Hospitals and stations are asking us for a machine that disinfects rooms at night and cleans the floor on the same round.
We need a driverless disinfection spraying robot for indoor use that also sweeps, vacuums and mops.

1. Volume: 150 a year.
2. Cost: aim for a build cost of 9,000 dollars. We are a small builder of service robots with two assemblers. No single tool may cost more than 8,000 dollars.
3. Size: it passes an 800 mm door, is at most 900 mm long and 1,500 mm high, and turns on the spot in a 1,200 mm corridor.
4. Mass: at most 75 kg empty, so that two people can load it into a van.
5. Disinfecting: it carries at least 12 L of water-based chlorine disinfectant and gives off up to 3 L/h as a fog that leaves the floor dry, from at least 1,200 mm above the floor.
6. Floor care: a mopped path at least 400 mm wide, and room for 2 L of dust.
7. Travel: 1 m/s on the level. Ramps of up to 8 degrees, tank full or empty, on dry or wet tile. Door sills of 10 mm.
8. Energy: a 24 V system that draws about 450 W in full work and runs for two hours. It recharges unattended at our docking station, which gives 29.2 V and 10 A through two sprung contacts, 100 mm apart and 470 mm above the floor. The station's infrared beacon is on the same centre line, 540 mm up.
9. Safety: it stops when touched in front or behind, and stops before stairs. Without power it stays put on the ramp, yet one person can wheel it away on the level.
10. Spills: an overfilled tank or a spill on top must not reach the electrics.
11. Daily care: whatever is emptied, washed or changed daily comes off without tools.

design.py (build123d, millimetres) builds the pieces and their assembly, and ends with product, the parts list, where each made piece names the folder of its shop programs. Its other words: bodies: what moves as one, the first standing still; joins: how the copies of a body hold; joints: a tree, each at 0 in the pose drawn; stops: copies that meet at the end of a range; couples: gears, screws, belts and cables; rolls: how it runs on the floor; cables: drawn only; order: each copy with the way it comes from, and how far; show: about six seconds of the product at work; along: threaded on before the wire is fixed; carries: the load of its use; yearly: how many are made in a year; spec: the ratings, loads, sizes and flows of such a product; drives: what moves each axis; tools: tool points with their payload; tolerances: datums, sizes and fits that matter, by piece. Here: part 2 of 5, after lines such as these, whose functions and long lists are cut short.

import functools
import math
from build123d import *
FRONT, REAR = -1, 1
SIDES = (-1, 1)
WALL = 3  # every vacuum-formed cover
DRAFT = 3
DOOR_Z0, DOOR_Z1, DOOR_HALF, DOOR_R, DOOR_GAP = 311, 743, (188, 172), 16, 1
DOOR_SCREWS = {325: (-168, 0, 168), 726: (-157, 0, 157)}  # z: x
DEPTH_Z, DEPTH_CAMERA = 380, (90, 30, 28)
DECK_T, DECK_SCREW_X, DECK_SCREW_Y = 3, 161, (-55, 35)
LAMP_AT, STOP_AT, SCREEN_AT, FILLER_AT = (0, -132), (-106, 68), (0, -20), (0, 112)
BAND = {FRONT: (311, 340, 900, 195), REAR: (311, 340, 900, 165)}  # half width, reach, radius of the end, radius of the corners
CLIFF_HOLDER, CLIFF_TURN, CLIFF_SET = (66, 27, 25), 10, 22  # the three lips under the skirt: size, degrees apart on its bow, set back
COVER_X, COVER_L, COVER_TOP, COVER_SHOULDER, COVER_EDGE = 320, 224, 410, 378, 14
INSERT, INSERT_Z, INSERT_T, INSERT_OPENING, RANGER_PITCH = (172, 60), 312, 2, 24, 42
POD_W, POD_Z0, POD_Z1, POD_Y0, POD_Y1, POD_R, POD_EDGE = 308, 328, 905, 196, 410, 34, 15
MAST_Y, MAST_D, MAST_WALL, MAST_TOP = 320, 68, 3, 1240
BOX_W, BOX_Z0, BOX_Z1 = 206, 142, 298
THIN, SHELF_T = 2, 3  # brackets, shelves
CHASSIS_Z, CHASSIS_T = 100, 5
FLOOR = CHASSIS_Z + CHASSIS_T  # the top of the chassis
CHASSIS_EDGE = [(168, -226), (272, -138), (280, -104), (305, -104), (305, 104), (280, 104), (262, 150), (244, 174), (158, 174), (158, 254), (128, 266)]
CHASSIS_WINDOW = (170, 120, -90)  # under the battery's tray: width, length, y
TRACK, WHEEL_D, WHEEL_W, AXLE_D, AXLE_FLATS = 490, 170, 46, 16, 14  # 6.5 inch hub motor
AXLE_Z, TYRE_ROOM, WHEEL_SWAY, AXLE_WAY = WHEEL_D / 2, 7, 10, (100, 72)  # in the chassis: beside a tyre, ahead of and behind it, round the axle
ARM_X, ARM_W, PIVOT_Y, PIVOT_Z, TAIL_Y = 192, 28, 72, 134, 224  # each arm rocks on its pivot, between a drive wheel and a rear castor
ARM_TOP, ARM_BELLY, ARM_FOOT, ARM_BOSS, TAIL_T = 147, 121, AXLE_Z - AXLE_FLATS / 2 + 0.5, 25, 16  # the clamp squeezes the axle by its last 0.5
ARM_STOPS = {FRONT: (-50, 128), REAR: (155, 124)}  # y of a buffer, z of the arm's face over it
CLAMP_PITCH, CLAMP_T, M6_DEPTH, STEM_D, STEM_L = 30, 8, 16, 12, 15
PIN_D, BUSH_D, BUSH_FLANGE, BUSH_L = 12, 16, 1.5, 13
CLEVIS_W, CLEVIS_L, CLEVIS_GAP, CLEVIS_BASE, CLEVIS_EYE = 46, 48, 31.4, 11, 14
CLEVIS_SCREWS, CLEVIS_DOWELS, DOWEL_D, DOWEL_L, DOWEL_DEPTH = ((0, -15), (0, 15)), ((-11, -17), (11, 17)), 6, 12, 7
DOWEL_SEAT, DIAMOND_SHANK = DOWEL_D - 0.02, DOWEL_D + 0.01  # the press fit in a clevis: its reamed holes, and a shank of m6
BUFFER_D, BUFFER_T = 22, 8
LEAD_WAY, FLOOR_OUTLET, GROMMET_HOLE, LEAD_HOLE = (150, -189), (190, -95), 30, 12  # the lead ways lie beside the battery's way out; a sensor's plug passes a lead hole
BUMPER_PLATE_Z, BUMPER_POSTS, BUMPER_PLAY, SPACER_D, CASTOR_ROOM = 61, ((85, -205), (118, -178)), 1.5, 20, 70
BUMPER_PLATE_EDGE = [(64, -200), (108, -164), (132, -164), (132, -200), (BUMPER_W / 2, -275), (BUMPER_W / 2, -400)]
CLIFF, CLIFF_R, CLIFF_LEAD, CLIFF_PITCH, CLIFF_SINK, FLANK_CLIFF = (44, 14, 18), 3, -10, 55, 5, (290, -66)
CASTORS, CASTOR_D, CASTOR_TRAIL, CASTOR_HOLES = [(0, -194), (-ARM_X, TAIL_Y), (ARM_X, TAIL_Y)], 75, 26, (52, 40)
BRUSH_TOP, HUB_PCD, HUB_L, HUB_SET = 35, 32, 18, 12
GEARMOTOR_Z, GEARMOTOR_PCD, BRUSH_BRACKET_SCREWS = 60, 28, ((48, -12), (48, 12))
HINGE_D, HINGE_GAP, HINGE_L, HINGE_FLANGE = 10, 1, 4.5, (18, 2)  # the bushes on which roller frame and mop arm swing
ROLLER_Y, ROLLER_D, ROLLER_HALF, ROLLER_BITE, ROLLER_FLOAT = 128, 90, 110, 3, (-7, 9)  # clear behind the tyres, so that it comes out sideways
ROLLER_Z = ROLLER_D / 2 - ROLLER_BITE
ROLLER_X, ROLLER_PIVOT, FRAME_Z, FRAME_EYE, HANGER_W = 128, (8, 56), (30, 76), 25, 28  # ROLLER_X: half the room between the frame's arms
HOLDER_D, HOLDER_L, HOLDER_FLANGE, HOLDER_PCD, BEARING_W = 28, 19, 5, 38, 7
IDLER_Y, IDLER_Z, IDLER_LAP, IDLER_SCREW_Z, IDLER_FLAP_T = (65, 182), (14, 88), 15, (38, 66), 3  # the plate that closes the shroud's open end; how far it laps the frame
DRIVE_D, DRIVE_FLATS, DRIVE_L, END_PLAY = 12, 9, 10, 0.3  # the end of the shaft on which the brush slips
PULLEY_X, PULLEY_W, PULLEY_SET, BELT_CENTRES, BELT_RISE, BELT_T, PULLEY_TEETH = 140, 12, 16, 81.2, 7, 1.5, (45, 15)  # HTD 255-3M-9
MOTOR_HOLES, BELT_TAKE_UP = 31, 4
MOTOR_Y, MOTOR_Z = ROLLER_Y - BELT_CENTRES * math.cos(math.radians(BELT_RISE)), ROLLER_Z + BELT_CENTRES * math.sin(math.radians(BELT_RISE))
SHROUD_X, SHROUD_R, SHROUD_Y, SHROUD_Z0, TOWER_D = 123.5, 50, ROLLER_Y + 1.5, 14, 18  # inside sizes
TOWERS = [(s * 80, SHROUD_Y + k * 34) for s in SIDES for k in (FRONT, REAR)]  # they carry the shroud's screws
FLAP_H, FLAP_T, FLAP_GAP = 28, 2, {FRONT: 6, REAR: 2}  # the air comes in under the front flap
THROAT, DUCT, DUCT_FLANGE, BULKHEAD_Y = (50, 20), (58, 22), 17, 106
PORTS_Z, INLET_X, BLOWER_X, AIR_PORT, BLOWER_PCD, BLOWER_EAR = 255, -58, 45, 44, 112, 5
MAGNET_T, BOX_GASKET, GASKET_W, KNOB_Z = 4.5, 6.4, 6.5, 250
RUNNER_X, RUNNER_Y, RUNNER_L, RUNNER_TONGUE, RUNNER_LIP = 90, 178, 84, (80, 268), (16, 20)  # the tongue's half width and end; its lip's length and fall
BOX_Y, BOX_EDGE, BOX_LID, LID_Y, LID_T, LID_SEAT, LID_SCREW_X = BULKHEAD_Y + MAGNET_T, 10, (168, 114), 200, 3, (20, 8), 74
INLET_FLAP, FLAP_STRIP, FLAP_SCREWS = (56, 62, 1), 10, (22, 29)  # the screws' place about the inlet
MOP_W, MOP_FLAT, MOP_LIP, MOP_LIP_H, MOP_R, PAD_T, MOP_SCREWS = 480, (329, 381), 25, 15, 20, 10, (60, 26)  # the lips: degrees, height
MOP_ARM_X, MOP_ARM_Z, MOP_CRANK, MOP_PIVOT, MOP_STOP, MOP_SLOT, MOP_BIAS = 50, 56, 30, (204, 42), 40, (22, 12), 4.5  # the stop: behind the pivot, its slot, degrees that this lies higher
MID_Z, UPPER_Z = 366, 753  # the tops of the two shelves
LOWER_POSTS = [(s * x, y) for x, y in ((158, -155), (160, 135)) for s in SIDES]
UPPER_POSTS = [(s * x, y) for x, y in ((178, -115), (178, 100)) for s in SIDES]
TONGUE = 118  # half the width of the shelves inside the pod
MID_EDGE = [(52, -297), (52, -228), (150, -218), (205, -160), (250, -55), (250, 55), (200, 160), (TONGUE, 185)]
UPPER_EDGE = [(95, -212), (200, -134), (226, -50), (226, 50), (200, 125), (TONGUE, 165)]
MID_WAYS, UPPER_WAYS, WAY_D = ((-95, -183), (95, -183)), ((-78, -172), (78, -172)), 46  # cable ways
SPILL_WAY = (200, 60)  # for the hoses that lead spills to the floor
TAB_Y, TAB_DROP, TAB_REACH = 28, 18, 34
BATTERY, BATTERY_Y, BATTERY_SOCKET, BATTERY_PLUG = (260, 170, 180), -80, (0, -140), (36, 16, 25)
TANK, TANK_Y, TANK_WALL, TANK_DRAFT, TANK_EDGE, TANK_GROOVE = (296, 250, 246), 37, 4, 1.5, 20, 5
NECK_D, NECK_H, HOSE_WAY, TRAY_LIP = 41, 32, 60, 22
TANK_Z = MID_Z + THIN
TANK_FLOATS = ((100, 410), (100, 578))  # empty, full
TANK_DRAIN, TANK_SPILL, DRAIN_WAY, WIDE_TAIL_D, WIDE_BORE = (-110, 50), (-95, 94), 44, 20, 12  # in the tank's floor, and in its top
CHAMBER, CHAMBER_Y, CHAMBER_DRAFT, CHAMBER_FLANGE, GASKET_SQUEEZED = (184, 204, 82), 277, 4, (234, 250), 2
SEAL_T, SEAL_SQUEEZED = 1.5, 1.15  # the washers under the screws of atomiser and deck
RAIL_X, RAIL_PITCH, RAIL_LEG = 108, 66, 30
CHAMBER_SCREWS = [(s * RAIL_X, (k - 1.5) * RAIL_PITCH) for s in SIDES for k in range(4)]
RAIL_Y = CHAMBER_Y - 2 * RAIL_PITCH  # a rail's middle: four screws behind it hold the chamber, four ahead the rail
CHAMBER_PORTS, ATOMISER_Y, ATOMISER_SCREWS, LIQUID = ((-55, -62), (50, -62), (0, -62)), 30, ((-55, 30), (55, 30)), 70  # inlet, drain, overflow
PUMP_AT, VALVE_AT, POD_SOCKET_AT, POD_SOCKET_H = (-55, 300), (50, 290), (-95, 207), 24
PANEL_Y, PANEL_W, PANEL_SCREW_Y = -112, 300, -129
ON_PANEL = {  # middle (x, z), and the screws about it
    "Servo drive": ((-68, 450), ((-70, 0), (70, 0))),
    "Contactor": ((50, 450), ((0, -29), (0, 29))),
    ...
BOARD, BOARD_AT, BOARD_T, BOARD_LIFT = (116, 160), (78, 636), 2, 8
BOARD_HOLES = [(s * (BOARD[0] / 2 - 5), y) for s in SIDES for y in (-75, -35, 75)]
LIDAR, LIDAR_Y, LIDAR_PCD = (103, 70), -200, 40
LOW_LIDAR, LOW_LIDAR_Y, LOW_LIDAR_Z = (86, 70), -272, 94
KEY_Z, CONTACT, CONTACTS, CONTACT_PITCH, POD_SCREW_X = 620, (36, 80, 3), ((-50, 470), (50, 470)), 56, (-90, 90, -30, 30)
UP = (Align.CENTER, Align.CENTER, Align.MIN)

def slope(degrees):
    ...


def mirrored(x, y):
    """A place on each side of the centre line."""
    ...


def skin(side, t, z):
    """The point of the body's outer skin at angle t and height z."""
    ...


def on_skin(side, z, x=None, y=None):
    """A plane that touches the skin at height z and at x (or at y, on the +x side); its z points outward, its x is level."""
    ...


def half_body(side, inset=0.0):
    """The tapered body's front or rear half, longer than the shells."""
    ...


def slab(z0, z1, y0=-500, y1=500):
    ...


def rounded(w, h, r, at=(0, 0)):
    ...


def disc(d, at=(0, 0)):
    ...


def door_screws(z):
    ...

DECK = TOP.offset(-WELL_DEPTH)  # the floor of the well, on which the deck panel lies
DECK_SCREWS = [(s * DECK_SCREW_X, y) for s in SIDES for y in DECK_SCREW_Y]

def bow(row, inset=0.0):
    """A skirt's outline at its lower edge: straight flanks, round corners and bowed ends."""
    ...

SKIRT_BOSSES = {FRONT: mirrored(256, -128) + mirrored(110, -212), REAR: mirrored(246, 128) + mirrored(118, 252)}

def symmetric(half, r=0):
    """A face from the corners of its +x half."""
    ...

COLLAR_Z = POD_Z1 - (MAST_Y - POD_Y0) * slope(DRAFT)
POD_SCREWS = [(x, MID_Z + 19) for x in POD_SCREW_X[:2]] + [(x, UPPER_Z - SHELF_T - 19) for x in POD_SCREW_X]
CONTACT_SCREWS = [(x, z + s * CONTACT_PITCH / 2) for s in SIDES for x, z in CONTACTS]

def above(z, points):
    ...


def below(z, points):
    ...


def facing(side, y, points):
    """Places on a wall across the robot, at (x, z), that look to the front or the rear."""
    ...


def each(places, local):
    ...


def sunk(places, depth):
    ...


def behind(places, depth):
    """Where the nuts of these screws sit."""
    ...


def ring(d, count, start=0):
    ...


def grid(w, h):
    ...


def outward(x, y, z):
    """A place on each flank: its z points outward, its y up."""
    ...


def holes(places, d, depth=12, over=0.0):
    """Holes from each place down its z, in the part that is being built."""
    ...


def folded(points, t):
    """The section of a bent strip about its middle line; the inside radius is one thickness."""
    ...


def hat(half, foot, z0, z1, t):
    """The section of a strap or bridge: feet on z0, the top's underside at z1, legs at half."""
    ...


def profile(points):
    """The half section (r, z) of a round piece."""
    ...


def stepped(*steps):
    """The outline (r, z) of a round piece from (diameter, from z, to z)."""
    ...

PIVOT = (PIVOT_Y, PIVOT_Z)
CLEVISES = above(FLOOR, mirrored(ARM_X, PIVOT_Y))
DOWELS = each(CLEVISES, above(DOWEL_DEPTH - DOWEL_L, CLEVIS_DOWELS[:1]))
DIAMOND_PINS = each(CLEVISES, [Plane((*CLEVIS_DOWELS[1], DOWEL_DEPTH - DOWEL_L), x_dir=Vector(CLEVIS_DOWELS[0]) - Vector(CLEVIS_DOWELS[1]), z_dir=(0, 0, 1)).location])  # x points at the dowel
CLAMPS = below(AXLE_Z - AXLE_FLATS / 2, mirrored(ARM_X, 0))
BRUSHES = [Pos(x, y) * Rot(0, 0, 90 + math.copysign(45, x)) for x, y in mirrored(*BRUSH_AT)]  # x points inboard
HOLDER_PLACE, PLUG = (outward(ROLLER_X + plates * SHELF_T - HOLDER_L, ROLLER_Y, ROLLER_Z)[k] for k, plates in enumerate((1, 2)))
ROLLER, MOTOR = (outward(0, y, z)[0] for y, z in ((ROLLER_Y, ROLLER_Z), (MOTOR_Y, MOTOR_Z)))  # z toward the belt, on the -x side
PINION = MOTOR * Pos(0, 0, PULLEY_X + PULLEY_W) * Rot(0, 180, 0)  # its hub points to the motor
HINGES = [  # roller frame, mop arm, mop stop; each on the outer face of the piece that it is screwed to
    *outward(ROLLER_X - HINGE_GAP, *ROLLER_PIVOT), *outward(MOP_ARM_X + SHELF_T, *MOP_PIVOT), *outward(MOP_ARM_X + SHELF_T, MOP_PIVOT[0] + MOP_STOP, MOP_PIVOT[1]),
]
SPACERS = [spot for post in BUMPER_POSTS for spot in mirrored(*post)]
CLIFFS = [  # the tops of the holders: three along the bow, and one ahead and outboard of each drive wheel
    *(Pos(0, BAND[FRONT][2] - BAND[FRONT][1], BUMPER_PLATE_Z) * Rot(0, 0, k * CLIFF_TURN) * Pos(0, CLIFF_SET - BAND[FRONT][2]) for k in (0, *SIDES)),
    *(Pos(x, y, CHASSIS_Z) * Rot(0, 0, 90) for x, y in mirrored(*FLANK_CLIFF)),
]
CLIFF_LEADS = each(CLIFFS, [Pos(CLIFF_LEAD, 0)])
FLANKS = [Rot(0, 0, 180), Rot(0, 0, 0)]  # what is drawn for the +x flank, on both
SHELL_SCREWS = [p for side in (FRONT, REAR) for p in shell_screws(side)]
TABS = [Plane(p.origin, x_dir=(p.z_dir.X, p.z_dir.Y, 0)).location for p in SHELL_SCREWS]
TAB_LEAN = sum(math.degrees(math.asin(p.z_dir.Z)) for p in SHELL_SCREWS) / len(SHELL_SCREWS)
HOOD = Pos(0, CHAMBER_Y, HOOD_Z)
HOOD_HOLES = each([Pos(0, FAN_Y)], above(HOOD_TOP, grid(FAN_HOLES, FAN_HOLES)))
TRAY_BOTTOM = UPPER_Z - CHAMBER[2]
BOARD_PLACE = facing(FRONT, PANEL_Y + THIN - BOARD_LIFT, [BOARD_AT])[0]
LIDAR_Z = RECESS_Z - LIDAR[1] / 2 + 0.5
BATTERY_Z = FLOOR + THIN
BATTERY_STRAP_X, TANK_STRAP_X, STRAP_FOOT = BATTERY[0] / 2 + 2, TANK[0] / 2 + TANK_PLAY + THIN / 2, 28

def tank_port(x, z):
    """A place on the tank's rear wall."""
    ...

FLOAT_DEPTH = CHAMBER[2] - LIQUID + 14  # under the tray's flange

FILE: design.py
TRAY_FLOAT = Pos(50, CHAMBER_Y - CHAMBER[1] / 2 - WALL - 0.04 + FLOAT_DEPTH * slope(CHAMBER_DRAFT), UPPER_Z + WALL - FLOAT_DEPTH) * Rot(90 + CHAMBER_DRAFT, 0, 0)
FLOATS = [*(tank_port(*p) for p in TANK_FLOATS), TRAY_FLOAT]
ATOMISER_HOLES = each([Pos(0, CHAMBER_Y)], below(TRAY_BOTTOM, ATOMISER_SCREWS))
RAILS = each([Pos(0, RAIL_Y, UPPER_Z - SHELF_T)], FLANKS)
HOLDER_HOLES, HUB_HOLES, GEARMOTOR_HOLES = ring(HOLDER_PCD, 3, 90), ring(HUB_PCD, 3), ring(GEARMOTOR_PCD, 3, 60)
BLOWER_HOLES, LIDAR_HOLES = ring(BLOWER_PCD, 3, 30), ring(LIDAR_PCD, 3, 90)
PUMP_HOLES, VALVE_HOLES, DEPTH_HOLES, RANGER_HOLES = grid(64, 50), mirrored(24, 0), mirrored(22, 3), mirrored(RANGER_PITCH / 2, 0)
PUMP, VALVE, POD_SOCKET = (above(MID_Z, [spot]) for spot in (PUMP_AT, VALVE_AT, POD_SOCKET_AT))
POD_SOCKET_HOLES = [(0, s * 23) for s in SIDES]
DEPTH = [Pos(0, round(skin(FRONT, math.pi / 2, DEPTH_Z).Y) + DEPTH_CAMERA[1] / 2, MID_Z)]
RANGERS = each(FLANKS, [Plane.YZ.offset(COVER_X - WALL - SHELF_T).location * Pos(0, INSERT_Z) * Rot(0, 180, 0)])
BLOWER = facing(FRONT, BULKHEAD_Y - SHELF_T, [(BLOWER_X, PORTS_Z)])
DUCT_LEAN, DUCT_L = math.degrees(math.atan2(-INLET_X, PORTS_Z - FLOOR)), math.hypot(INLET_X, PORTS_Z - FLOOR)
DUCT_PLACE = facing(FRONT, BULKHEAD_Y - SHELF_T, [(0, FLOOR)])[0]
DUCT_HOLES = [Rot(0, 0, DUCT_LEAN) * Pos(s * (DUCT[0] / 2 + DUCT_FLANGE - 7), along, WALL) for s in SIDES for along in (30, DUCT_L - 15)]
FLAP_PLACE = facing(REAR, BOX_Y + WALL, [(INLET_X, PORTS_Z + FLAP_SCREWS[1])])[0] * Rot(0, 0, 180)  # between its screws, inside the box; y up
LID_NUTS = above(BOX_Z1, mirrored(LID_SCREW_X, LID_Y))
MAGNET, KNOB = facing(FRONT, BOX_Y, [((INLET_X + BLOWER_X) / 2, PORTS_Z)]), [on_skin(REAR, KNOB_Z, x=0).location]

SCREWS = {  # name: the standard part, and where its copies sit; those without a lock nut have a nylon locking patch
    "Castor screw": ("ISO7380 M5x8", each(above(0, CASTORS[:1]), below(CHASSIS_Z - 3, grid(*CASTOR_HOLES)))),
    "Clevis screw": ("ISO4762 M6x16", each(CLEVISES, below(-CHASSIS_T, CLEVIS_SCREWS))),
    "Axle screw": ("ISO4762 M6x20", each(CLAMPS, above(CLAMP_T, [(0, s * CLAMP_PITCH / 2) for s in SIDES]))),
    "Brush bracket screw": ("ISO7380 M5x8", each(BRUSHES, below(CHASSIS_Z - SHELF_T, BRUSH_BRACKET_SCREWS))),
    "Gearmotor screw": ("ISO7380 M3x8", each(BRUSHES, below(GEARMOTOR_Z - SHELF_T, GEARMOTOR_HOLES))),
    "Hub set screw": ("ISO4026 M4x6", each(BRUSHES, [Pos(-8.5, 0, BRUSH_TOP + HUB_SET) * Rot(0, -90, 0)])),
    "Brush screw": ("ISO7380 M4x16", each(BRUSHES, below(BRUSH_TOP - 10, HUB_HOLES))),
    "Holder screw": ("ISO7380 M3x8", each([HOLDER_PLACE, PLUG], above(HOLDER_L + HOLDER_FLANGE, HOLDER_HOLES))),
    "Roller set screw": ("ISO4026 M4x6", [ROLLER * Pos(0, -9.5, PULLEY_X + PULLEY_SET) * Rot(90, 0, 0)]),
    "Pinion set screw": ("ISO4026 M3x6", [PINION * Pos(0, 8, PULLEY_SET) * Rot(-90, 0, 0)]),
    "Roller motor screw": ("ISO7380 M3x8", each([MOTOR], above(ROLLER_X + SHELF_T, grid(MOTOR_HOLES, MOTOR_HOLES)))),
    "Hinge screw": ("ISO7380 M5x16", sunk(HINGES, -HINGE_L - HINGE_FLANGE[1])),
    "Hanger screw": ("ISO7380 M5x8", below(CHASSIS_Z - SHELF_T, mirrored(100, ROLLER_PIVOT[0] + 7) + mirrored(35, MOP_PIVOT[0] + MOP_STOP / 2))),
    "Shroud screw": ("ISO7380 M5x8", below(CHASSIS_Z - WALL, TOWERS)),
    "Bumper screw": ("ISO7380 M8x45", below(BUMPER_PLATE_Z, SPACERS)),
    "Cliff screw": ("ISO4762 M3x25", each(CLIFFS, below(CLIFF_SINK - CLIFF_HOLDER[2], mirrored(CLIFF_PITCH / 2, 0)))),
    "Bulkhead screw": ("ISO4762 M5x8", above(FLOOR + SHELF_T, mirrored(45, BULKHEAD_Y + 20))),
    "Duct screw": ("ISO7380 M3x6", each([DUCT_PLACE], DUCT_HOLES)),
    "Flap screw": ("ISO7380 M3x8", each([FLAP_PLACE], below(-WALL, mirrored(FLAP_SCREWS[0], 0)))),
    "Blower screw": ("ISO4762 M4x10", each(BLOWER, above(BLOWER_EAR, BLOWER_HOLES))),
    "Runner screw": ("ISO7380 M4x8", each([Pos(0, RUNNER_Y)], above(FLOOR + THIN, grid(2 * RUNNER_X + 30, 56)))),
    "Mop screw": ("ISO7380 M5x6", each([Pos(0, sum(MOP_FLAT) / 2)], below(PAD_T, grid(*MOP_SCREWS)))),
    "Battery screw": ("ISO4762 M5x16", above(BATTERY_Z + THIN, mirrored(BATTERY_STRAP_X + 17, BATTERY_Y))),
    "Low bracket screw": ("ISO7380 M4x6", above(FLOOR + THIN, mirrored(12, -200))),
    "Low lidar screw": ("ISO7380 M4x8", each([Pos(0, LOW_LIDAR_Y)], above(LOW_LIDAR_Z + LOW_LIDAR[1] + THIN, LIDAR_HOLES))),
    "Chassis post screw": ("ISO7380 M8x20", below(CHASSIS_Z, LOWER_POSTS)),
    "Middle shelf screw": ("ISO7380 M8x20", above(MID_Z, LOWER_POSTS)),
    "Upper post screw": ("ISO7380 M8x20", below(MID_Z - SHELF_T, UPPER_POSTS)),
    "Upper shelf screw": ("ISO7380 M8x20", above(UPPER_Z, UPPER_POSTS)),
    "Tab screw": ("ISO7380 M4x8", each(TABS, [Pos(-TAB_REACH, 0, TAB_DROP + SHELF_T)])),
    "Panel foot screw": ("ISO7380 M4x8", below(MID_Z - SHELF_T, mirrored(110, PANEL_SCREW_Y))),
    "Panel head screw": ("ISO7380 M4x8", above(UPPER_Z, mirrored(110, PANEL_SCREW_Y))),
    "Equipment screw": ("ISO7380 M4x8", [p for at, spots in ON_PANEL.values() for p in each(facing(FRONT, PANEL_Y, [at]), above(3, spots))]),
    "Board screw": ("ISO7380 M3x6", each([BOARD_PLACE], above(BOARD_T, BOARD_HOLES))),
    "Depth camera screw": ("ISO7380 M4x8", each(DEPTH, below(-SHELF_T, DEPTH_HOLES))),
    "Pump screw": ("ISO7380 M4x8", each(PUMP, above(3, PUMP_HOLES)) + each(VALVE, above(3, VALVE_HOLES)) + each(POD_SOCKET, above(3, POD_SOCKET_HOLES))),
    "Tank screw": ("ISO4762 M4x10", above(TANK_Z + THIN, mirrored(TANK_STRAP_X + 17, TANK_Y))),
    "Atomiser screw": ("ISO7380 M4x10", sunk(ATOMISER_HOLES, -SEAL_SQUEEZED)),
    "Fan screw": ("ISO4762 M4x35", behind(HOOD_HOLES, WALL + THIN)),
    "Rail screw": ("ISO7380 M4x10", each([Pos(0, 2 * RAIL_Y - CHAMBER_Y)], above(UPPER_Z, CHAMBER_SCREWS))),
    "Chamber screw": ("ISO4762 M4x20", each([HOOD], above(WALL, CHAMBER_SCREWS))),
    "Lidar screw": ("ISO10642 M4x8", each([Pos(0, LIDAR_Y)], below(LIDAR_Z - SHELF_T, LIDAR_HOLES))),
    "Lidar bracket screw": ("ISO7380 M4x10", above(UPPER_Z + SHELF_T, mirrored(20, PANEL_SCREW_Y))),
    "Deck bracket screw": ("ISO7380 M4x8", below(UPPER_Z - SHELF_T, DECK_SCREWS)),
    "Shell screw": ("ISO7380 M4x8", [p.location for p in SHELL_SCREWS]),
    "Door screw": ("ISO7380 M4x8", [p.location for z in DOOR_SCREWS for p in door_screws(z)]),
    "Skirt screw": ("ISO7380 M4x12", below(CHASSIS_Z, SKIRT_BOSSES[FRONT] + SKIRT_BOSSES[REAR])),
    "Cover screw": ("ISO7380 M4x12", each(FLANKS, below(CHASSIS_Z, [(290, -24), (290, 24)]))),
    "Ranger screw": ("ISO7380 M3x6", each(RANGERS, above(3, RANGER_HOLES))),
    "Terminal screw": ("ISO10642 M4x12", facing(REAR, POD_Y1 + CONTACT[2], CONTACTS)),
    "Contact screw": ("ISO10642 M4x12", facing(REAR, POD_Y1 + CONTACT[2], CONTACT_SCREWS)),
    "Pod screw": ("ISO7380 M4x10", facing(REAR, POD_Y1, POD_SCREWS)),
    "Collar set screw": ("ISO4026 M4x8", facing(REAR, MAST_Y + MAST_D / 2 + 8, [(0, COLLAR_Z + 12)])),
    "Deck screw": ("ISO7380 M4x12", each([DECK.location], above(DECK_T + SEAL_SQUEEZED, DECK_SCREWS))),
}


def at(*names):
    return [place for name in names for place in SCREWS[name][1]]


def on_shelf(top, places):
    return [p for p in places if abs(p.position.Z - top) < 30]


CLINCH_HOLE, INSERT_HOLE = 5.4, 5  # for M4
PANEL_NUTS = behind(at("Panel foot screw", "Panel head screw"), SHELF_T + THIN) + behind(at("Lidar bracket screw"), 2 * SHELF_T + THIN) + behind(at("Equipment screw"), 3 + THIN)
POD_NUTS = behind(at("Pod screw"), WALL + SHELF_T)
MID_NUTS = behind(at("Pump screw"), 3 + SHELF_T) + behind(at("Tank screw"), 2 * THIN + SHELF_T) + on_shelf(MID_Z, POD_NUTS)
UPPER_NUTS = on_shelf(UPPER_Z, POD_NUTS)
RAIL_HOLES = [(RAIL_X, (k - 3.5) * RAIL_PITCH) for k in range(8)]
RAIL_NUTS = each(RAILS, below(-SHELF_T, RAIL_HOLES))
TAB_HOLES = behind([Rot(0, 90 - TAB_LEAN, 0)], WALL + 0.1 + THIN) + below(TAB_DROP - THIN, [(-TAB_REACH, 0)])
TAB_NUTS = each(TABS, TAB_HOLES)
DECK_BRACKETS = above(0, mirrored(DECK_SCREW_X, 0))
DECK_HOLES = above(UPPER_Z + THIN, [(0, y) for y in DECK_SCREW_Y]) + each([DECK.location], below(-WALL - THIN, [(0, y) for y in DECK_SCREW_Y]))
DECK_NUTS = each(DECK_BRACKETS, DECK_HOLES)
COVER_NUTS = behind(at("Cover screw"), CHASSIS_T + SHELF_T)
BLOWER_NUTS = behind(at("Blower screw"), BLOWER_EAR + SHELF_T)
STANDOFFS = each([BOARD_PLACE], above(-BOARD_LIFT, BOARD_HOLES))
LUGS = [place * Rot(0, 0, 180 * (place.position.Z < DOOR_Z0 + 50)) for place in sunk(at("Door screw"), WALL + 0.2)]
COLLAR_INSERT = sunk(at("Collar set screw"), -0.8)
PLUG_SCREWS = [outward(ROLLER_X + 2 * SHELF_T, IDLER_Y[0] + IDLER_LAP / 2, z)[1] for z in IDLER_SCREW_Z]
LID_SCREWS = sunk(LID_NUTS, -GASKET_SQUEEZED - LID_T)


# ---------------------------------------------------------------- chassis and suspension
def throat(inset=0.0):
    """Where the roller throws the dirt up through the chassis."""
    return rounded(THROAT[0] - 2 * inset, THROAT[1] - 2 * inset, 7 - inset, (0, BULKHEAD_Y - SHELF_T - THROAT[1] / 2))


def make_chassis():
    with BuildPart() as plate:
        with BuildSketch(Plane.XY.offset(CHASSIS_Z)):
            add(symmetric(CHASSIS_EDGE, 10))
            for s in SIDES:  # wheel and axle
                add(rounded(WHEEL_W + 2 * TYRE_ROOM, WHEEL_D + 2 * WHEEL_SWAY, 8, (s * TRACK / 2, 0)), mode=Mode.SUBTRACT)
                add(rounded(*AXLE_WAY, 8, (s * (ARM_X - 2), 0)), mode=Mode.SUBTRACT)
            add(rounded(*CHASSIS_WINDOW[:2], 20, (0, CHASSIS_WINDOW[2])), mode=Mode.SUBTRACT)
            add(throat(), mode=Mode.SUBTRACT)
        extrude(amount=CHASSIS_T)
        for d, places in (
            (DOWEL_D, behind(DOWELS + DIAMOND_PINS, 0)), (GROMMET_HOLE, above(FLOOR, mirrored(*LEAD_WAY) + mirrored(*FLOOR_OUTLET))), (LEAD_HOLE, behind(CLIFF_LEADS[3:], 0)),
            (9, at("Chassis post screw")), (6.6, at("Clevis screw")), (4.5, at("Skirt screw", "Cover screw")),
            (8, above(FLOOR, SPACERS)), (5, at("Castor screw", "Hanger screw", "Shroud screw", "Brush bracket screw", "Battery screw", "Bulkhead screw")),
            (4, at("Runner screw", "Low bracket screw")), (3, sunk(at("Cliff screw")[6:], CLIFF_HOLDER[2] - CLIFF_SINK)),
        ):
            holes(places, d)
    return plate.part


def make_bumper_plate():
    """Backs the skirt behind the safety edge, and leads a knock into the chassis."""
    with BuildPart() as plate:
        with BuildSketch(Plane.XY.offset(BUMPER_PLATE_Z)):
            add(symmetric(BUMPER_PLATE_EDGE, 8))
            add(bow(BAND[FRONT], WALL + BUMPER_PLAY + 1), mode=Mode.INTERSECT)
            add(disc(2 * CASTOR_ROOM, CASTORS[0]), mode=Mode.SUBTRACT)
        extrude(amount=SHELF_T)
        holes(at("Bumper screw"), 9)
        holes(behind(CLIFF_LEADS[:3], 0) + below(BUMPER_PLATE_Z, SKIRT_BOSSES[FRONT][2:]), LEAD_HOLE)  # leads, and the driver for the skirt's screws
        holes(at("Cliff screw")[:6], 3, 2 * CLIFF_HOLDER[2])
    return plate.part


def arm_outline(slot=True):
    """From its nose over the axle and the pivot to the pad for the castor."""
    (nose, chin), (rest, flank) = ARM_STOPS.values()
    nose, knee, tail, pad = nose - 16, rest + 17, TAIL_Y + ARM_W / 2, CHASSIS_Z + TAIL_T
    with BuildSketch(mode=Mode.PRIVATE) as outline:
        Polygon(
            (nose, chin), (-ARM_BOSS, chin), (-ARM_BOSS, ARM_FOOT), (ARM_BOSS, ARM_FOOT), (ARM_BOSS, ARM_BELLY), (PIVOT_Y + 24, ARM_BELLY), (PIVOT_Y + 44, flank), (knee, flank),
            (knee + flank - CHASSIS_Z, CHASSIS_Z), (tail, CHASSIS_Z), (tail, pad), (tail - ARM_W, pad), (tail - ARM_W + pad - ARM_TOP, ARM_TOP), (-ARM_BOSS, ARM_TOP), (nose, chin + 10), align=None,
        )
        tight = [v for v in outline.vertices() if v.X in (nose, tail) or v.Y < ARM_FOOT + 1]
        fillet(outline.vertices() - tight, 8)
        fillet([outline.vertices().sort_by_distance(v)[0] for v in tight], 3)
        if slot:
            add(rounded(AXLE_D + 0.1, 40, 3.5, (0, AXLE_Z + AXLE_FLATS / 2 - 20)), mode=Mode.SUBTRACT)
    return outline.sketch


def make_swing_arm():
    """A rocker: whatever the tank holds, its levers give the drive wheel seven tenths of what the pivot carries."""
    under = lambda x, y: Pos(x, y) * Rot(90, 0, 0)
    with BuildPart() as arm:
        extrude(arm_outline(), amount=ARM_W / 2, both=True)
        with Locations(PIVOT):
            Hole(BUSH_D / 2)
        for d, depth in ((6, M6_DEPTH), (5, M6_DEPTH + 4)):
            holes([under(s * CLAMP_PITCH / 2, ARM_FOOT) for s in SIDES], d, depth)
        holes([under(TAIL_Y, CHASSIS_Z)], STEM_D, TAIL_T)
    return arm.part


def make_axle_clamp():
    with BuildPart() as clamp:
        with BuildSketch():
            RectangleRounded(ARM_W, CLAMP_PITCH + 20, 4)
            with GridLocations(0, CLAMP_PITCH, 1, 2):
                Circle(6.6 / 2, mode=Mode.SUBTRACT)
        extrude(amount=CLAMP_T)
    return clamp.part


def clevis_outline():
    return rounded(CLEVIS_W, CLEVIS_L, 3)


CLEVIS_H = PIVOT_Z - FLOOR + CLEVIS_EYE

def make_clevis():
    """A dowel places it on the chassis and a diamond pin 40 away sets it straight, both in reamed holes, with 0.05 degrees of play each way."""
    with BuildPart() as clevis:
        extrude(clevis_outline(), amount=CLEVIS_H, dir=(0, 0, 1))
        with Locations((0, 0, CLEVIS_BASE)):
            Box(CLEVIS_GAP, CLEVIS_L, CLEVIS_H, align=UP, mode=Mode.SUBTRACT)
        with Locations((0, 0, PIVOT_Z - FLOOR)):
            Cylinder(PIN_D / 2, 2 * CLEVIS_W, rotation=(0, 90, 0), mode=Mode.SUBTRACT)
        holes(below(0, CLEVIS_SCREWS), 6, CLEVIS_BASE)
        holes(below(0, CLEVIS_DOWELS), DOWEL_SEAT, CLEVIS_BASE)
    return clevis.part


PIN_GROOVE = (9, CLEVIS_W + 0.2, CLEVIS_W + 1.35)  # for DIN 6799 9
PIN = [(7.5, -3), (8, -2.5), (8, 0), (PIN_D / 2 - 0.02, 0), (PIN_D / 2 - 0.02, CLEVIS_W + 3.5), (PIN_D / 2 - 0.82, CLEVIS_W + 4.3)]


def make_pivot_pin():
    with BuildPart() as pin:
        revolve(profile([(0, PIN[0][1]), *PIN, (0, PIN[-1][1])]), Axis.Z)
        revolve(profile(stepped(PIN_GROOVE, (20, *PIN_GROOVE[:0:-1]))), Axis.Z, mode=Mode.SUBTRACT)
    return pin.part


def bored(outline, bore):
    """A turned piece from its outline and its bore, both (r, z) from the same end."""
    with BuildPart() as piece:
        revolve(profile([*outline, *bore[::-1]]), Axis.Z)
    return piece.part


PIVOT_BUSH = [(11, -BUSH_FLANGE), (11, 0), (BUSH_D / 2 + 0.04, 0), (BUSH_D / 2 + 0.04, BUSH_L - 1), (BUSH_D / 2 - 0.5, BUSH_L)]


def make_pivot_bush():
    return bored(PIVOT_BUSH, stepped((PIN_D + 0.1, -BUSH_FLANGE, BUSH_L)))


def tube(outer, inner, length):
    with BuildPart() as piece:
        Cylinder(outer / 2, length, align=UP)
        Hole(inner / 2)
    return piece.part


def make_buffer():
    return tube(BUFFER_D, 7.7, BUFFER_T)


def swing(side):
    """The arm's angle when it meets the far edge of the buffer on that side."""
    along, face = ARM_STOPS[side]
    x, y = abs(along - PIVOT_Y) + BUFFER_D / 2, FLOOR + BUFFER_T - PIVOT_Z
    return side * round(math.degrees(math.atan2(y, x) - math.asin((face - PIVOT_Z) / math.hypot(x, y))), 2)


# The tyre stands up to 16 below or above the line of the castors; the foot and the crest of a ramp of 8 degrees ask 14
SWING = swing(REAR), swing(FRONT)


# ---------------------------------------------------------------- brushes, dust path and mop
def make_brush_bracket():
    low, high = GEARMOTOR_Z - SHELF_T / 2, CHASSIS_Z - SHELF_T / 2
    with BuildPart() as bracket:
        extrude(Plane.XZ * folded([(-22, low), (28, low), (28, high), (60, high)], SHELF_T), amount=22, both=True)
        holes(above(GEARMOTOR_Z, [(0, 0)]), 12.4, SHELF_T)
        holes(above(GEARMOTOR_Z, GEARMOTOR_HOLES), 3.4, SHELF_T)
        holes(above(CHASSIS_Z, BRUSH_BRACKET_SCREWS), 5.5, SHELF_T)
    return bracket.part


BRUSH_HUB = [(22, 0), (22, 5.5), (21.5, 6), (9, 6), (9, HUB_L - 0.5), (8.5, HUB_L)]


def make_brush_hub():
    with BuildPart() as hub:
        revolve(profile([(3, 0), *BRUSH_HUB, (3, HUB_L)]), Axis.Z)
        holes(below(0, HUB_HOLES), 4, 6)
        holes([Pos(-9, 0, HUB_SET) * Rot(0, -90, 0)], 4, 9)
    return hub.part


HINGE_BUSH = [(HINGE_D / 2 - 0.4, 0), (HINGE_D / 2 - 0.1, 0.3), (HINGE_D / 2 - 0.1, HINGE_L), *stepped((HINGE_FLANGE[0], HINGE_L, HINGE_L + HINGE_FLANGE[1]))]
HINGE_BORE = 5.3


def make_hinge_bush():
    return bored(HINGE_BUSH, stepped((HINGE_BORE, 0, HINGE_BUSH[-1][1])))


def hanger(half, y0, y1, foot):
    """A channel under the chassis; half is the middle of a leg."""
    z = CHASSIS_Z - SHELF_T / 2
    with BuildPart() as channel:
        extrude(Plane.XZ.offset(-y0) * folded([(-half, foot), (-half, z), (half, z), (half, foot)], SHELF_T), amount=y1 - y0, dir=(0, 1, 0))
        fillet(channel.edges().filter_by(Axis.X).group_by(Axis.Z)[0], 6)
        holes(at("Hanger screw"), 5.5)
    return channel.part


def make_roller_hanger():
    y, z = ROLLER_PIVOT
    with BuildPart() as piece:
        add(hanger(ROLLER_X - HINGE_GAP - SHELF_T / 2, y - HANGER_W / 2, y + HANGER_W / 2, z - 12))
        holes(HINGES[:2], HINGE_BORE, SHELF_T)
    return piece.part


def make_roller_frame():
    """A trailing yoke: its weight, and the motor's, presses the brush on the floor with about 10 N. Its +x arm ends ahead of the brush."""
    x, front, waist, (z0, z1) = ROLLER_X + SHELF_T / 2, ROLLER_PIVOT[0] - HANGER_W / 2 - 5.5, MOTOR_Y + 30, FRAME_Z
    rear, low, high = ROLLER_Y + FRAME_EYE, ROLLER_Z - FRAME_EYE, ROLLER_Z + FRAME_EYE
    with BuildPart() as frame:
        extrude(Plane.XY.offset(z0) * folded([(-x, waist), (-x, front), (x, front), (x, IDLER_Y[0] + IDLER_LAP)], SHELF_T), amount=z1 - z0, dir=(0, 0, 1))
        with BuildSketch(Plane.YZ.offset(-x)) as eye:
            Polygon((waist, z0), (ROLLER_Y - FRAME_EYE, low), (rear, low), (rear, high), (waist, z1), align=None)
            fillet(eye.vertices().group_by(Axis.X)[-1], 20)
        extrude(amount=SHELF_T / 2, both=True)
        with BuildSketch(Plane(MOTOR).offset(ROLLER_X)):  # the motor slides to tension the belt
            SlotCenterToCenter(BELT_TAKE_UP, 22.4)
            with GridLocations(MOTOR_HOLES, MOTOR_HOLES, 2, 2):
                SlotCenterToCenter(BELT_TAKE_UP, 3.4)
        extrude(amount=SHELF_T, mode=Mode.SUBTRACT)
        holes(sunk([HOLDER_PLACE], -HOLDER_L), HOLDER_D + 0.4, SHELF_T)
        holes(sunk(HINGES[:2], -HINGE_L), HINGE_D)
        holes(at("Holder screw"), 3)
        holes(PLUG_SCREWS, 4)
    return frame.part


def idler_outline(y0, z0, z1):
    """Seen from the +x side; its top follows the shroud's vault."""
    with BuildSketch(mode=Mode.PRIVATE) as outline:
        with Locations((y0, z0)):
            Rectangle(IDLER_Y[1] - y0, z1 - z0, align=Align.MIN)
        fillet(outline.vertices().group_by(Axis.Y)[-1].sort_by(Axis.X)[-1], 30)
        fillet(outline.vertices().group_by(Axis.X)[0] + outline.vertices().group_by(Axis.Y)[0].sort_by(Axis.X)[-1:], 6)
    return outline.sketch


def make_idler_plate():
    """Carries the plug. With its two thumb screws out it pulls off, and the brush slides out sideways while the robot stands."""
    with BuildPart() as plate:
        extrude(Plane.YZ.offset(ROLLER_X + SHELF_T) * idler_outline(IDLER_Y[0], *IDLER_Z), amount=SHELF_T, dir=(1, 0, 0))
        holes(sunk([PLUG], -HOLDER_L), HOLDER_D + 0.4, SHELF_T)
        holes(at("Holder screw"), 3)
        holes(PLUG_SCREWS, 4.2)
    return plate.part


def make_idler_flap():
    """Bonded inside the idler plate; it closes the shroud within 1."""
    with BuildPart() as piece:
        extrude(Plane.YZ.offset(ROLLER_X + SHELF_T) * idler_outline(IDLER_Y[0] + IDLER_LAP + 1, -ROLLER_FLOAT[0] + 2, IDLER_Z[1]), amount=IDLER_FLAP_T, dir=(-1, 0, 0))
        holes(sunk([PLUG], -HOLDER_L), HOLDER_D + 1)
    return piece.part


def roller_angle(lift):
    """Of the frame, when the roller stands so much higher."""
    y, z = ROLLER_Y - ROLLER_PIVOT[0], ROLLER_Z - ROLLER_PIVOT[1]
    return round(math.degrees(math.asin((z + lift) / math.hypot(y, z)) - math.atan2(z, y)), 2)


ROLLER_SWING = [roller_angle(lift) for lift in ROLLER_FLOAT]


SHROUD_ROOF = CHASSIS_Z - WALL
SHROUD_SPRING = SHROUD_ROOF - SHROUD_R  # where the vault begins


def shroud_side(z, grow=0.0):
    """How far the shroud's front and rear walls lie from its middle."""
    return (SHROUD_R + grow) / math.cos(math.radians(DRAFT)) + (SHROUD_SPRING - z) * slope(DRAFT)


def shroud_end(z, grow=0.0):
    return SHROUD_X + grow - (z - SHROUD_Z0) * slope(DRAFT)


def shroud_form(grow=0.0):
    """A vault over the brush, ahead of it a funnel that gathers what the bristles throw up, and four towers; deeper than the shroud, and longer at its open end."""
    roof, r = SHROUD_ROOF + grow, SHROUD_R + grow
    across = lambda half, x=0: extrude(Plane.XZ * Pos(x, 0) * symmetric(half), amount=200, both=True, mode=Mode.INTERSECT)
    with BuildPart() as vault:
        with BuildSketch(Plane.YZ):
            with BuildLine():
                dy, z = r * math.cos(math.radians(DRAFT)), SHROUD_SPRING + r * math.sin(math.radians(DRAFT))
                arc = ThreePointArc((SHROUD_Y - dy, z), (SHROUD_Y, roof), (SHROUD_Y + dy, z))
                Polyline(arc @ 1, *((SHROUD_Y + side * shroud_side(0, grow), 0) for side in (REAR, FRONT)), arc @ 0)
            make_face()
        extrude(amount=150, both=True)
        across([(shroud_end(z, grow) + 10, z) for z in (-1, 110)], 10)
        fillet([e for e in vault.edges() if abs(e.center().X) > 100 and e.center().Z > 1], 6 + grow)
    with BuildPart() as funnel:
        front, rear = (lambda z: SHROUD_Y - shroud_side(z, grow) + 1), SHROUD_Y - 22 + grow
        with BuildSketch(Plane.YZ):
            Polygon((front(0), 0), (rear + roof * slope(DRAFT), 0), (rear, roof), (front(roof), roof), align=None)
        extrude(amount=150, both=True)
        across([(110 + grow, -1), (110 + grow, SHROUD_SPRING - 2 + grow * slope(29)), (THROAT[0] / 2 + 4 + grow * slope(16), roof), (THROAT[0] / 2, roof + 1)])
        fillet([e for e in funnel.edges() if e.center().Z > SHROUD_SPRING + 5], 3 + grow)
    with BuildPart() as tower:
        extrude(Pos(0, 0, roof) * disc(TOWER_D + 2 * grow), amount=-45, taper=-DRAFT)
        fillet(tower.edges().group_by(Axis.Z)[-1], 3 + grow)
    with BuildPart() as form:
        add([vault.part, funnel.part])
        with Locations(*TOWERS):
            add(tower.part)
    return form.part


def shroud_window():
    """Seen along the roller. Its ends stop the frame."""
    return rounded(HOLDER_D + 4, HOLDER_D + ROLLER_FLOAT[1] - ROLLER_FLOAT[0], 6.5, (ROLLER_Y, ROLLER_Z + sum(ROLLER_FLOAT) / 2))


def make_roller_shroud():
    with BuildPart() as shroud:
        add(shroud_form(WALL) & slab(SHROUD_Z0, 200))
        split(bisect_by=Plane.YZ.offset(ROLLER_X - HINGE_GAP), keep=Keep.BOTTOM)
        add(shroud_form(), mode=Mode.SUBTRACT)
        extrude(Pos(0, 0, CHASSIS_Z) * throat(0.5), amount=-8, mode=Mode.SUBTRACT)
        extrude(Plane.YZ * shroud_window(), amount=ROLLER_X, dir=(-1, 0, 0), mode=Mode.SUBTRACT)
        holes(at("Shroud screw"), 5.5, WALL, over=1)
    return shroud.part


def flap(w, h):
    with BuildPart() as piece:
        extrude(rounded(w, h, 2), amount=FLAP_T)
    return piece.part


END_FLAP_H = ROLLER_Z + ROLLER_FLOAT[0] - HOLDER_D / 2 - FLAP_GAP[REAR] - 0.5
END_FLAP_Z = FLAP_GAP[REAR] + END_FLAP_H / 2
END_FLAP = outward(shroud_end(END_FLAP_Z), SHROUD_Y, END_FLAP_Z)[0] * Rot(-DRAFT, 0, 0) * Pos(0, 0, -FLAP_T)
ROLLER_FLAPS = [Pos(0, SHROUD_Y + side * shroud_side(gap + FLAP_H / 2, WALL), gap + FLAP_H / 2) * Rot(side * (DRAFT - 90), 0, 0) for side, gap in FLAP_GAP.items()]


def make_roller_flap():
    return flap(2 * SHROUD_X, FLAP_H)


def make_end_flap():
    return flap(2 * SHROUD_R - 10, END_FLAP_H)


HOLDER_TOP, SEAT_R = HOLDER_L + HOLDER_FLANGE, 10.995  # the seat of a 608 bearing
HOLDER = [(HOLDER_D / 2 - 0.5, 0), (HOLDER_D / 2, 0.5), (HOLDER_D / 2, HOLDER_L), (24, HOLDER_L), (24, HOLDER_TOP)]
HOLDER_SEAT = [(SEAT_R + 0.4, 0), (SEAT_R, 0.4), (SEAT_R, BEARING_W), (9.5, BEARING_W)]
HOLDER_BORE = [*HOLDER_SEAT, *((r, HOLDER_TOP - z) for r, z in HOLDER_SEAT[::-1])]


def make_bearing_holder():
    with BuildPart() as holder:
        add(bored(HOLDER, HOLDER_BORE))
        holes(above(HOLDER_TOP, HOLDER_HOLES), 3.4, HOLDER_FLANGE)
    return holder.part


PLUG_COLLAR = ROLLER_HALF + HOLDER_L - ROLLER_X - 2 * SHELF_T
PLUG_OUTLINE = [(3.2, PLUG_COLLAR - BEARING_W), (3.98, PLUG_COLLAR - BEARING_W + 0.8), (3.98, PLUG_COLLAR), *stepped((11, PLUG_COLLAR, 0)), *HOLDER]


def make_roller_plug():
    """Carries the brush's idle bearing; its flange is the grip by which the idler plate is pulled off."""
    with BuildPart() as plug:
        add(solid(PLUG_OUTLINE))
        holes(above(HOLDER_TOP, HOLDER_HOLES), 3.4, HOLDER_FLANGE)
    return plug.part


SHAFT_ENDS, SHOULDER = (ROLLER_HALF - DRIVE_L, PULLEY_X + 20), ROLLER_X + SHELF_T - HOLDER_L
SHAFT = [(DRIVE_D / 2 - 0.8, SHAFT_ENDS[0]), (DRIVE_D / 2, SHAFT_ENDS[0] + 0.8), (DRIVE_D / 2, SHOULDER), (3.99, SHOULDER), (3.99, SHAFT_ENDS[1] - 0.5), (3.5, SHAFT_ENDS[1])]
SHAFT_FLAT = (3.5, PULLEY_X + PULLEY_SET)  # for the pulley's set screw, 6 long: from the axis, along it


def make_roller_shaft():
    with BuildPart() as shaft:
        add(solid(SHAFT))
        with Locations((0, -SHAFT_FLAT[0] - 1, SHAFT_FLAT[1])):
            Box(12, 2, 6, mode=Mode.SUBTRACT)
        with Locations(*((0, s * (DRIVE_FLATS / 2 + 1), SHAFT_ENDS[0]) for s in SIDES)):
            Box(DRIVE_D, 2, DRIVE_L + END_PLAY, align=UP, mode=Mode.SUBTRACT)
    return shaft.part


def air_ports():
    return [disc(AIR_PORT, (x, PORTS_Z)) for x in (INLET_X, BLOWER_X)]


def make_bulkhead():
    """It carries blower and duct, and the dust box's magnet holds on to it."""
    y, z, half = BULKHEAD_Y - SHELF_T / 2, FLOOR + SHELF_T / 2, 68
    left, right, top = INLET_X - DUCT[0] / 2 - DUCT_FLANGE - 2, BLOWER_X + BLOWER_PCD / 2 + 6, PORTS_Z + DUCT[0] / 2 + DUCT_FLANGE + 2
    with BuildPart() as bulkhead:
        extrude(Plane.YZ * folded([(y + 32, z), (y, z), (y, FLOOR + 20)], SHELF_T), amount=half, both=True)
        with BuildSketch(Plane.XZ.offset(-BULKHEAD_Y)) as wall:
            Polygon((-half, FLOOR + 20), (half, FLOOR + 20), (right, PORTS_Z), (right, top), (left, top), (left, PORTS_Z - 35), align=None)
            fillet(wall.vertices().filter_by_position(Axis.Y, FLOOR + 30, top), 20)
            add(air_ports(), mode=Mode.SUBTRACT)
        extrude(amount=SHELF_T)
        holes(BLOWER_NUTS, CLINCH_HOLE, SHELF_T)
        holes(at("Duct screw"), 3)
        holes(at("Bulkhead screw"), 5.5)
    return bulkhead.part


def duct_section(half):
    """Seen from the front; x across, y up from the chassis. It leans to the inlet, and runs on below the chassis."""
    with BuildSketch(mode=Mode.PRIVATE) as section, Locations(Rot(0, 0, DUCT_LEAN) * Pos(0, DUCT_L / 2 - 10)):
        SlotCenterToCenter(DUCT_L + 20, 2 * half, rotation=90)
    return section.sketch


def duct_form(inset=0.0):
    """The way of the air from the throat to the inlet; the bulkhead is its fourth wall."""
    with BuildPart() as form:
        extrude(duct_section(DUCT[0] / 2 - inset), amount=DUCT[1] - inset, taper=DRAFT)
        fillet(form.edges().group_by(Axis.Z)[-1], 6 - inset)
    return form.part


def duct_outline():
    with BuildSketch(mode=Mode.PRIVATE) as outline:
        add(duct_section(DUCT[0] / 2 + DUCT_FLANGE))
        split(bisect_by=Plane.XZ.offset(-0.2), keep=Keep.BOTTOM)
    return outline.sketch


def make_suction_duct():
    with BuildPart() as duct:
        add(duct_form(-WALL) & slab(0, 100, y0=0.2))
        extrude(duct_outline(), amount=WALL, dir=(0, 0, 1))
        add(duct_form(), mode=Mode.SUBTRACT)
        holes(DUCT_HOLES, 3.4, WALL)
    return duct.part


def make_box_gasket():
    """A narrow ring of soft foam, 10 kPa at 25%: the two push back with about 25 N, on each side of a magnet of 75."""
    return tube(AIR_PORT + 2 + 2 * GASKET_W, AIR_PORT + 2, BOX_GASKET)


def make_box_runner():
    """Its tongue reaches to the opening, where a lip lifts the box off the sill."""
    (half, end), (lip, fall), z = RUNNER_TONGUE, RUNNER_LIP, BOX_Z0 - THIN / 2
    with BuildPart() as runner:
        extrude(Plane.XZ.offset(-RUNNER_Y) * hat(RUNNER_X, 25, FLOOR, BOX_Z0 - THIN, THIN), amount=RUNNER_L / 2, both=True)
        extrude(Plane.YZ * folded([(RUNNER_Y, z), (end, z), (end + lip, z - lip * slope(fall))], THIN), amount=half, both=True)
        holes(at("Runner screw"), 4.5, THIN)
    return runner.part


@functools.cache
def box_form(inset=0.0):
    """Its back is flush with the shell; the lid lies in a hollow of its top."""
    top = BOX_Z1 + 3 - inset
    with BuildPart() as form:
        with Locations((0, BOX_Y + inset, BOX_Z0 + inset)):
            Box(BOX_W - 2 * inset, 300, top - BOX_Z0 - inset, align=(Align.CENTER, Align.MIN, Align.MIN))
        add(half_body(REAR, inset), mode=Mode.INTERSECT)
        fillet(form.edges(), BOX_EDGE - inset)
        extrude(Pos(0, LID_Y, top - 3) * rounded(BOX_LID[0] + 1 + inset / 2, BOX_LID[1] + 1 + inset / 2, 8 + inset / 4), amount=3.5, taper=-55, mode=Mode.SUBTRACT)
    return form.part


def box_opening():
    return rounded(*(size - 2 * seat for size, seat in zip(BOX_LID, LID_SEAT)), 10, (0, LID_Y))


RIVET_NUT_HOLE = 6  # for M4


def make_dust_box():
    """The inlet is at its top: it holds 3 L below the sill."""
    with BuildPart() as box:
        add(box_form())
        add(box_form(WALL), mode=Mode.SUBTRACT)
        holes(MAGNET + KNOB, 4.5, 2 * WALL, over=1)
        holes(at("Flap screw"), 3.4, WALL)
        holes(LID_NUTS, RIVET_NUT_HOLE, WALL)
        for opening in air_ports():
            extrude(Plane.XZ.offset(-BOX_Y) * opening, amount=-2 * WALL, mode=Mode.SUBTRACT)
        extrude(Pos(0, 0, BOX_Z1) * box_opening(), amount=-2 * WALL, mode=Mode.SUBTRACT)
    return box.part


def make_inlet_flap():
    """The air lifts it; without air it hangs over the inlet, and the dirt presses it shut."""
    w, h, t = INLET_FLAP
    with BuildPart() as piece:
        extrude(rounded(w, h, 4, (0, FLAP_STRIP / 2 - h / 2)), amount=t)
        holes(above(t, mirrored(FLAP_SCREWS[0], 0)), 3.4)
    return piece.part


def make_flap_strip():
    with BuildPart() as strip:
        extrude(rounded(INLET_FLAP[0], FLAP_STRIP, 2), amount=THIN)
        holes(above(THIN, mirrored(FLAP_SCREWS[0], 0)), 3)
    return strip.part


def make_box_lid():
    with BuildPart() as lid:
        extrude(rounded(*BOX_LID, 8), amount=LID_T)
        holes(above(LID_T, mirrored(LID_SCREW_X, 0)), 5)
    return lid.part


def make_lid_gasket():
    """Closed-cell foam; the heads of the rivet nuts let the lid squeeze it by a third."""
    with BuildPart() as gasket:
        with BuildSketch():
            RectangleRounded(*BOX_LID, 8)
            add(Pos(0, -LID_Y) * box_opening(), mode=Mode.SUBTRACT)
            with Locations(*mirrored(LID_SCREW_X, 0)):
                Circle(10 / 2, mode=Mode.SUBTRACT)
        extrude(amount=3)
    return gasket.part


def mop_layer(bottom, t):
    """Plate or pad: flat in the middle, with a lip turned up ahead and behind, which rides over a step either way."""
    z = bottom + t / 2
    wider, run = (PAD_T + THIN / 2 - z) * slope(MOP_LIP / 2), MOP_LIP_H / slope(MOP_LIP)
    y0, y1 = MOP_FLAT[0] - wider, MOP_FLAT[1] + wider
    with BuildPart() as layer:
        extrude(Plane.YZ * folded([(y0 - run, z + MOP_LIP_H), (y0, z), (y1, z), (y1 + run, z + MOP_LIP_H)], t), amount=MOP_W / 2, both=True)
        fillet(layer.edges().filter_by(GeomType.LINE).filter_by(lambda edge: abs(edge.length - t) < 0.01), MOP_R)
    return layer.part


def make_mop_plate():
    with BuildPart() as plate:
        add(mop_layer(PAD_T, THIN))
        holes(at("Mop screw"), 5.5)
    return plate.part


def make_mop_pad():
    with BuildPart() as pad:
        add(mop_layer(0, PAD_T))
        holes(behind(at("Mop screw"), 0), 14)
    return pad.part


def make_mop_arm():
    """A trailing arm: the weight of arm and plate presses the pad on the floor with about 13 N."""
    (y, z), low, x = MOP_PIVOT, PAD_T + THIN + SHELF_T / 2, MOP_ARM_X + SHELF_T / 2
    heel, front = MOP_FLAT[0] + 4, y - 12
    knee = heel - (MOP_ARM_Z - low) / slope(MOP_CRANK)
    with BuildPart() as arm:
        extrude(Plane.XZ.offset(-front) * folded([(-x, z - 10), (-x, MOP_ARM_Z), (x, MOP_ARM_Z), (x, z - 10)], SHELF_T), amount=MOP_STOP + 19, dir=(0, 1, 0))
        extrude(Plane.YZ * folded([(front, MOP_ARM_Z), (knee, MOP_ARM_Z), (heel, low), (MOP_FLAT[1] - 4, low)], SHELF_T), amount=MOP_ARM_X - SHELF_T, both=True)
        holes(HINGES[2:], HINGE_BORE, SHELF_T)
        holes(at("Mop screw"), 5)
    return arm.part


def make_mop_hanger():
    """The arm's rear bushes play in the slots, which stop it both ways and let the pad ride through the foot of a ramp."""
    (y, z), x = MOP_PIVOT, MOP_ARM_X + HINGE_GAP + 1.5 * SHELF_T
    with BuildPart() as piece:
        add(hanger(x, y - 12, y + MOP_STOP + 16, z - 14))
        with BuildSketch(Plane.YZ), Locations(MOP_PIVOT):
            Circle(HINGE_D / 2)
            with PolarLocations(MOP_STOP, 1, MOP_BIAS):
                SlotOverall(*MOP_SLOT, rotation=90)
        extrude(amount=2 * x, both=True, mode=Mode.SUBTRACT)
    return piece.part


def mop_angle(side):
    """Of the arm, when its bush meets that end of the slot."""
    end, play = (MOP_SLOT[0] - MOP_SLOT[1]) / 2, MOP_SLOT[1] / 2 - HINGE_BUSH[1][0]
    reach = math.hypot(MOP_STOP, end)
    return round(MOP_BIAS + side * math.degrees(math.atan2(end, MOP_STOP) + math.acos((MOP_STOP**2 + reach**2 - play**2) / (2 * MOP_STOP * reach))), 2)


MOP_SWING = [mop_angle(side) for side in SIDES]


# ---------------------------------------------------------------- frame
POST_FACE = [(15, -14), (15, -4), (12.5, -4), (12.5, -8), (10, -8), (6, -4), (6, 4), (10, 8), (12.5, 8), (12.5, 4), (15, 4), (15, 14)]
POST_SECTION = [p for x_y in (lambda x, y: (x, y), lambda x, y: (-y, x), lambda x, y: (-x, -y), lambda x, y: (y, -x)) for p in (x_y(*q) for q in POST_FACE)]  # 30 x 30, slot 8
LOWER_POST_L, UPPER_POST_L, POST_THREAD = MID_Z - SHELF_T - FLOOR, UPPER_Z - SHELF_T - MID_Z, 20


def post(length):
    with BuildPart() as piece:
        with BuildSketch():
            Polygon(*POST_SECTION, align=None)
            Circle(6.8 / 2, mode=Mode.SUBTRACT)
        extrude(amount=length)
        holes([Pos(0, 0, length), Rot(180, 0, 0)], 8, POST_THREAD)
    return piece.part


def make_lower_post():
    return post(LOWER_POST_L)


def make_upper_post():
    return post(UPPER_POST_L)


def shelf(top, edge, flange, ways):
    """A shelf whose tongue reaches into the pod and ends in a flange for it, bent up (1) or down (-1)."""
    z, end = top - SHELF_T / 2, POD_Y1 - WALL - SHELF_T / 2
    with BuildPart() as plate:
        with BuildSketch(Plane.XY.offset(top)) as outline:
            add(symmetric([*edge, (TONGUE, end - 20)]))
            fillet(outline.vertices().filter_by_position(Axis.Y, -400, end - 30), 8)
        extrude(amount=-SHELF_T)
        extrude(Plane.YZ * folded([(end - 20, z), (end, z), (end, z + flange * 32)], SHELF_T), amount=TONGUE, both=True)
        holes(above(top, ways), WAY_D)
        holes(on_shelf(top, at("Middle shelf screw", "Upper post screw", "Upper shelf screw")), 9)
        holes(on_shelf(top, at("Tab screw", "Panel foot screw", "Panel head screw", "Depth camera screw", "Lidar bracket screw", "Deck bracket screw", "Rail screw", "Chamber screw")), 4.5, 15)
        holes(on_shelf(top, MID_NUTS + UPPER_NUTS), CLINCH_HOLE, SHELF_T)
    return plate.part


def make_middle_shelf():
    with BuildPart() as plate:
        add(shelf(MID_Z, MID_EDGE, 1, MID_WAYS))
        holes(above(MID_Z, mirrored(*SPILL_WAY)), GROMMET_HOLE)
        holes(above(MID_Z, [TANK_DRAIN]), DRAIN_WAY)
    return plate.part


def make_upper_shelf():
    with BuildPart() as plate:
        add(shelf(UPPER_Z, UPPER_EDGE, -1, UPPER_WAYS))
        extrude(Pos(0, CHAMBER_Y, UPPER_Z) * rounded(CHAMBER[0] + 15, CHAMBER[1] + 15, 32), amount=-SHELF_T, mode=Mode.SUBTRACT)
        holes(above(UPPER_Z, [FILLER_AT]), HOSE_WAY)
        holes(above(UPPER_Z, [SPILL_WAY]), GROMMET_HOLE)
    return plate.part


def make_shelf_rail():
    """Stiffens the upper shelf's tongue, which carries chamber, pod and mast."""
    x, z = TONGUE + 8.5, -SHELF_T / 2
    with BuildPart() as rail:
        extrude(Plane.XZ * folded([(RAIL_X - 8, z), (x, z), (x, -RAIL_LEG)], SHELF_T), amount=RAIL_HOLES[-1][1] + 10, both=True)
        holes(above(0, RAIL_HOLES), CLINCH_HOLE, SHELF_T)
    return rail.part
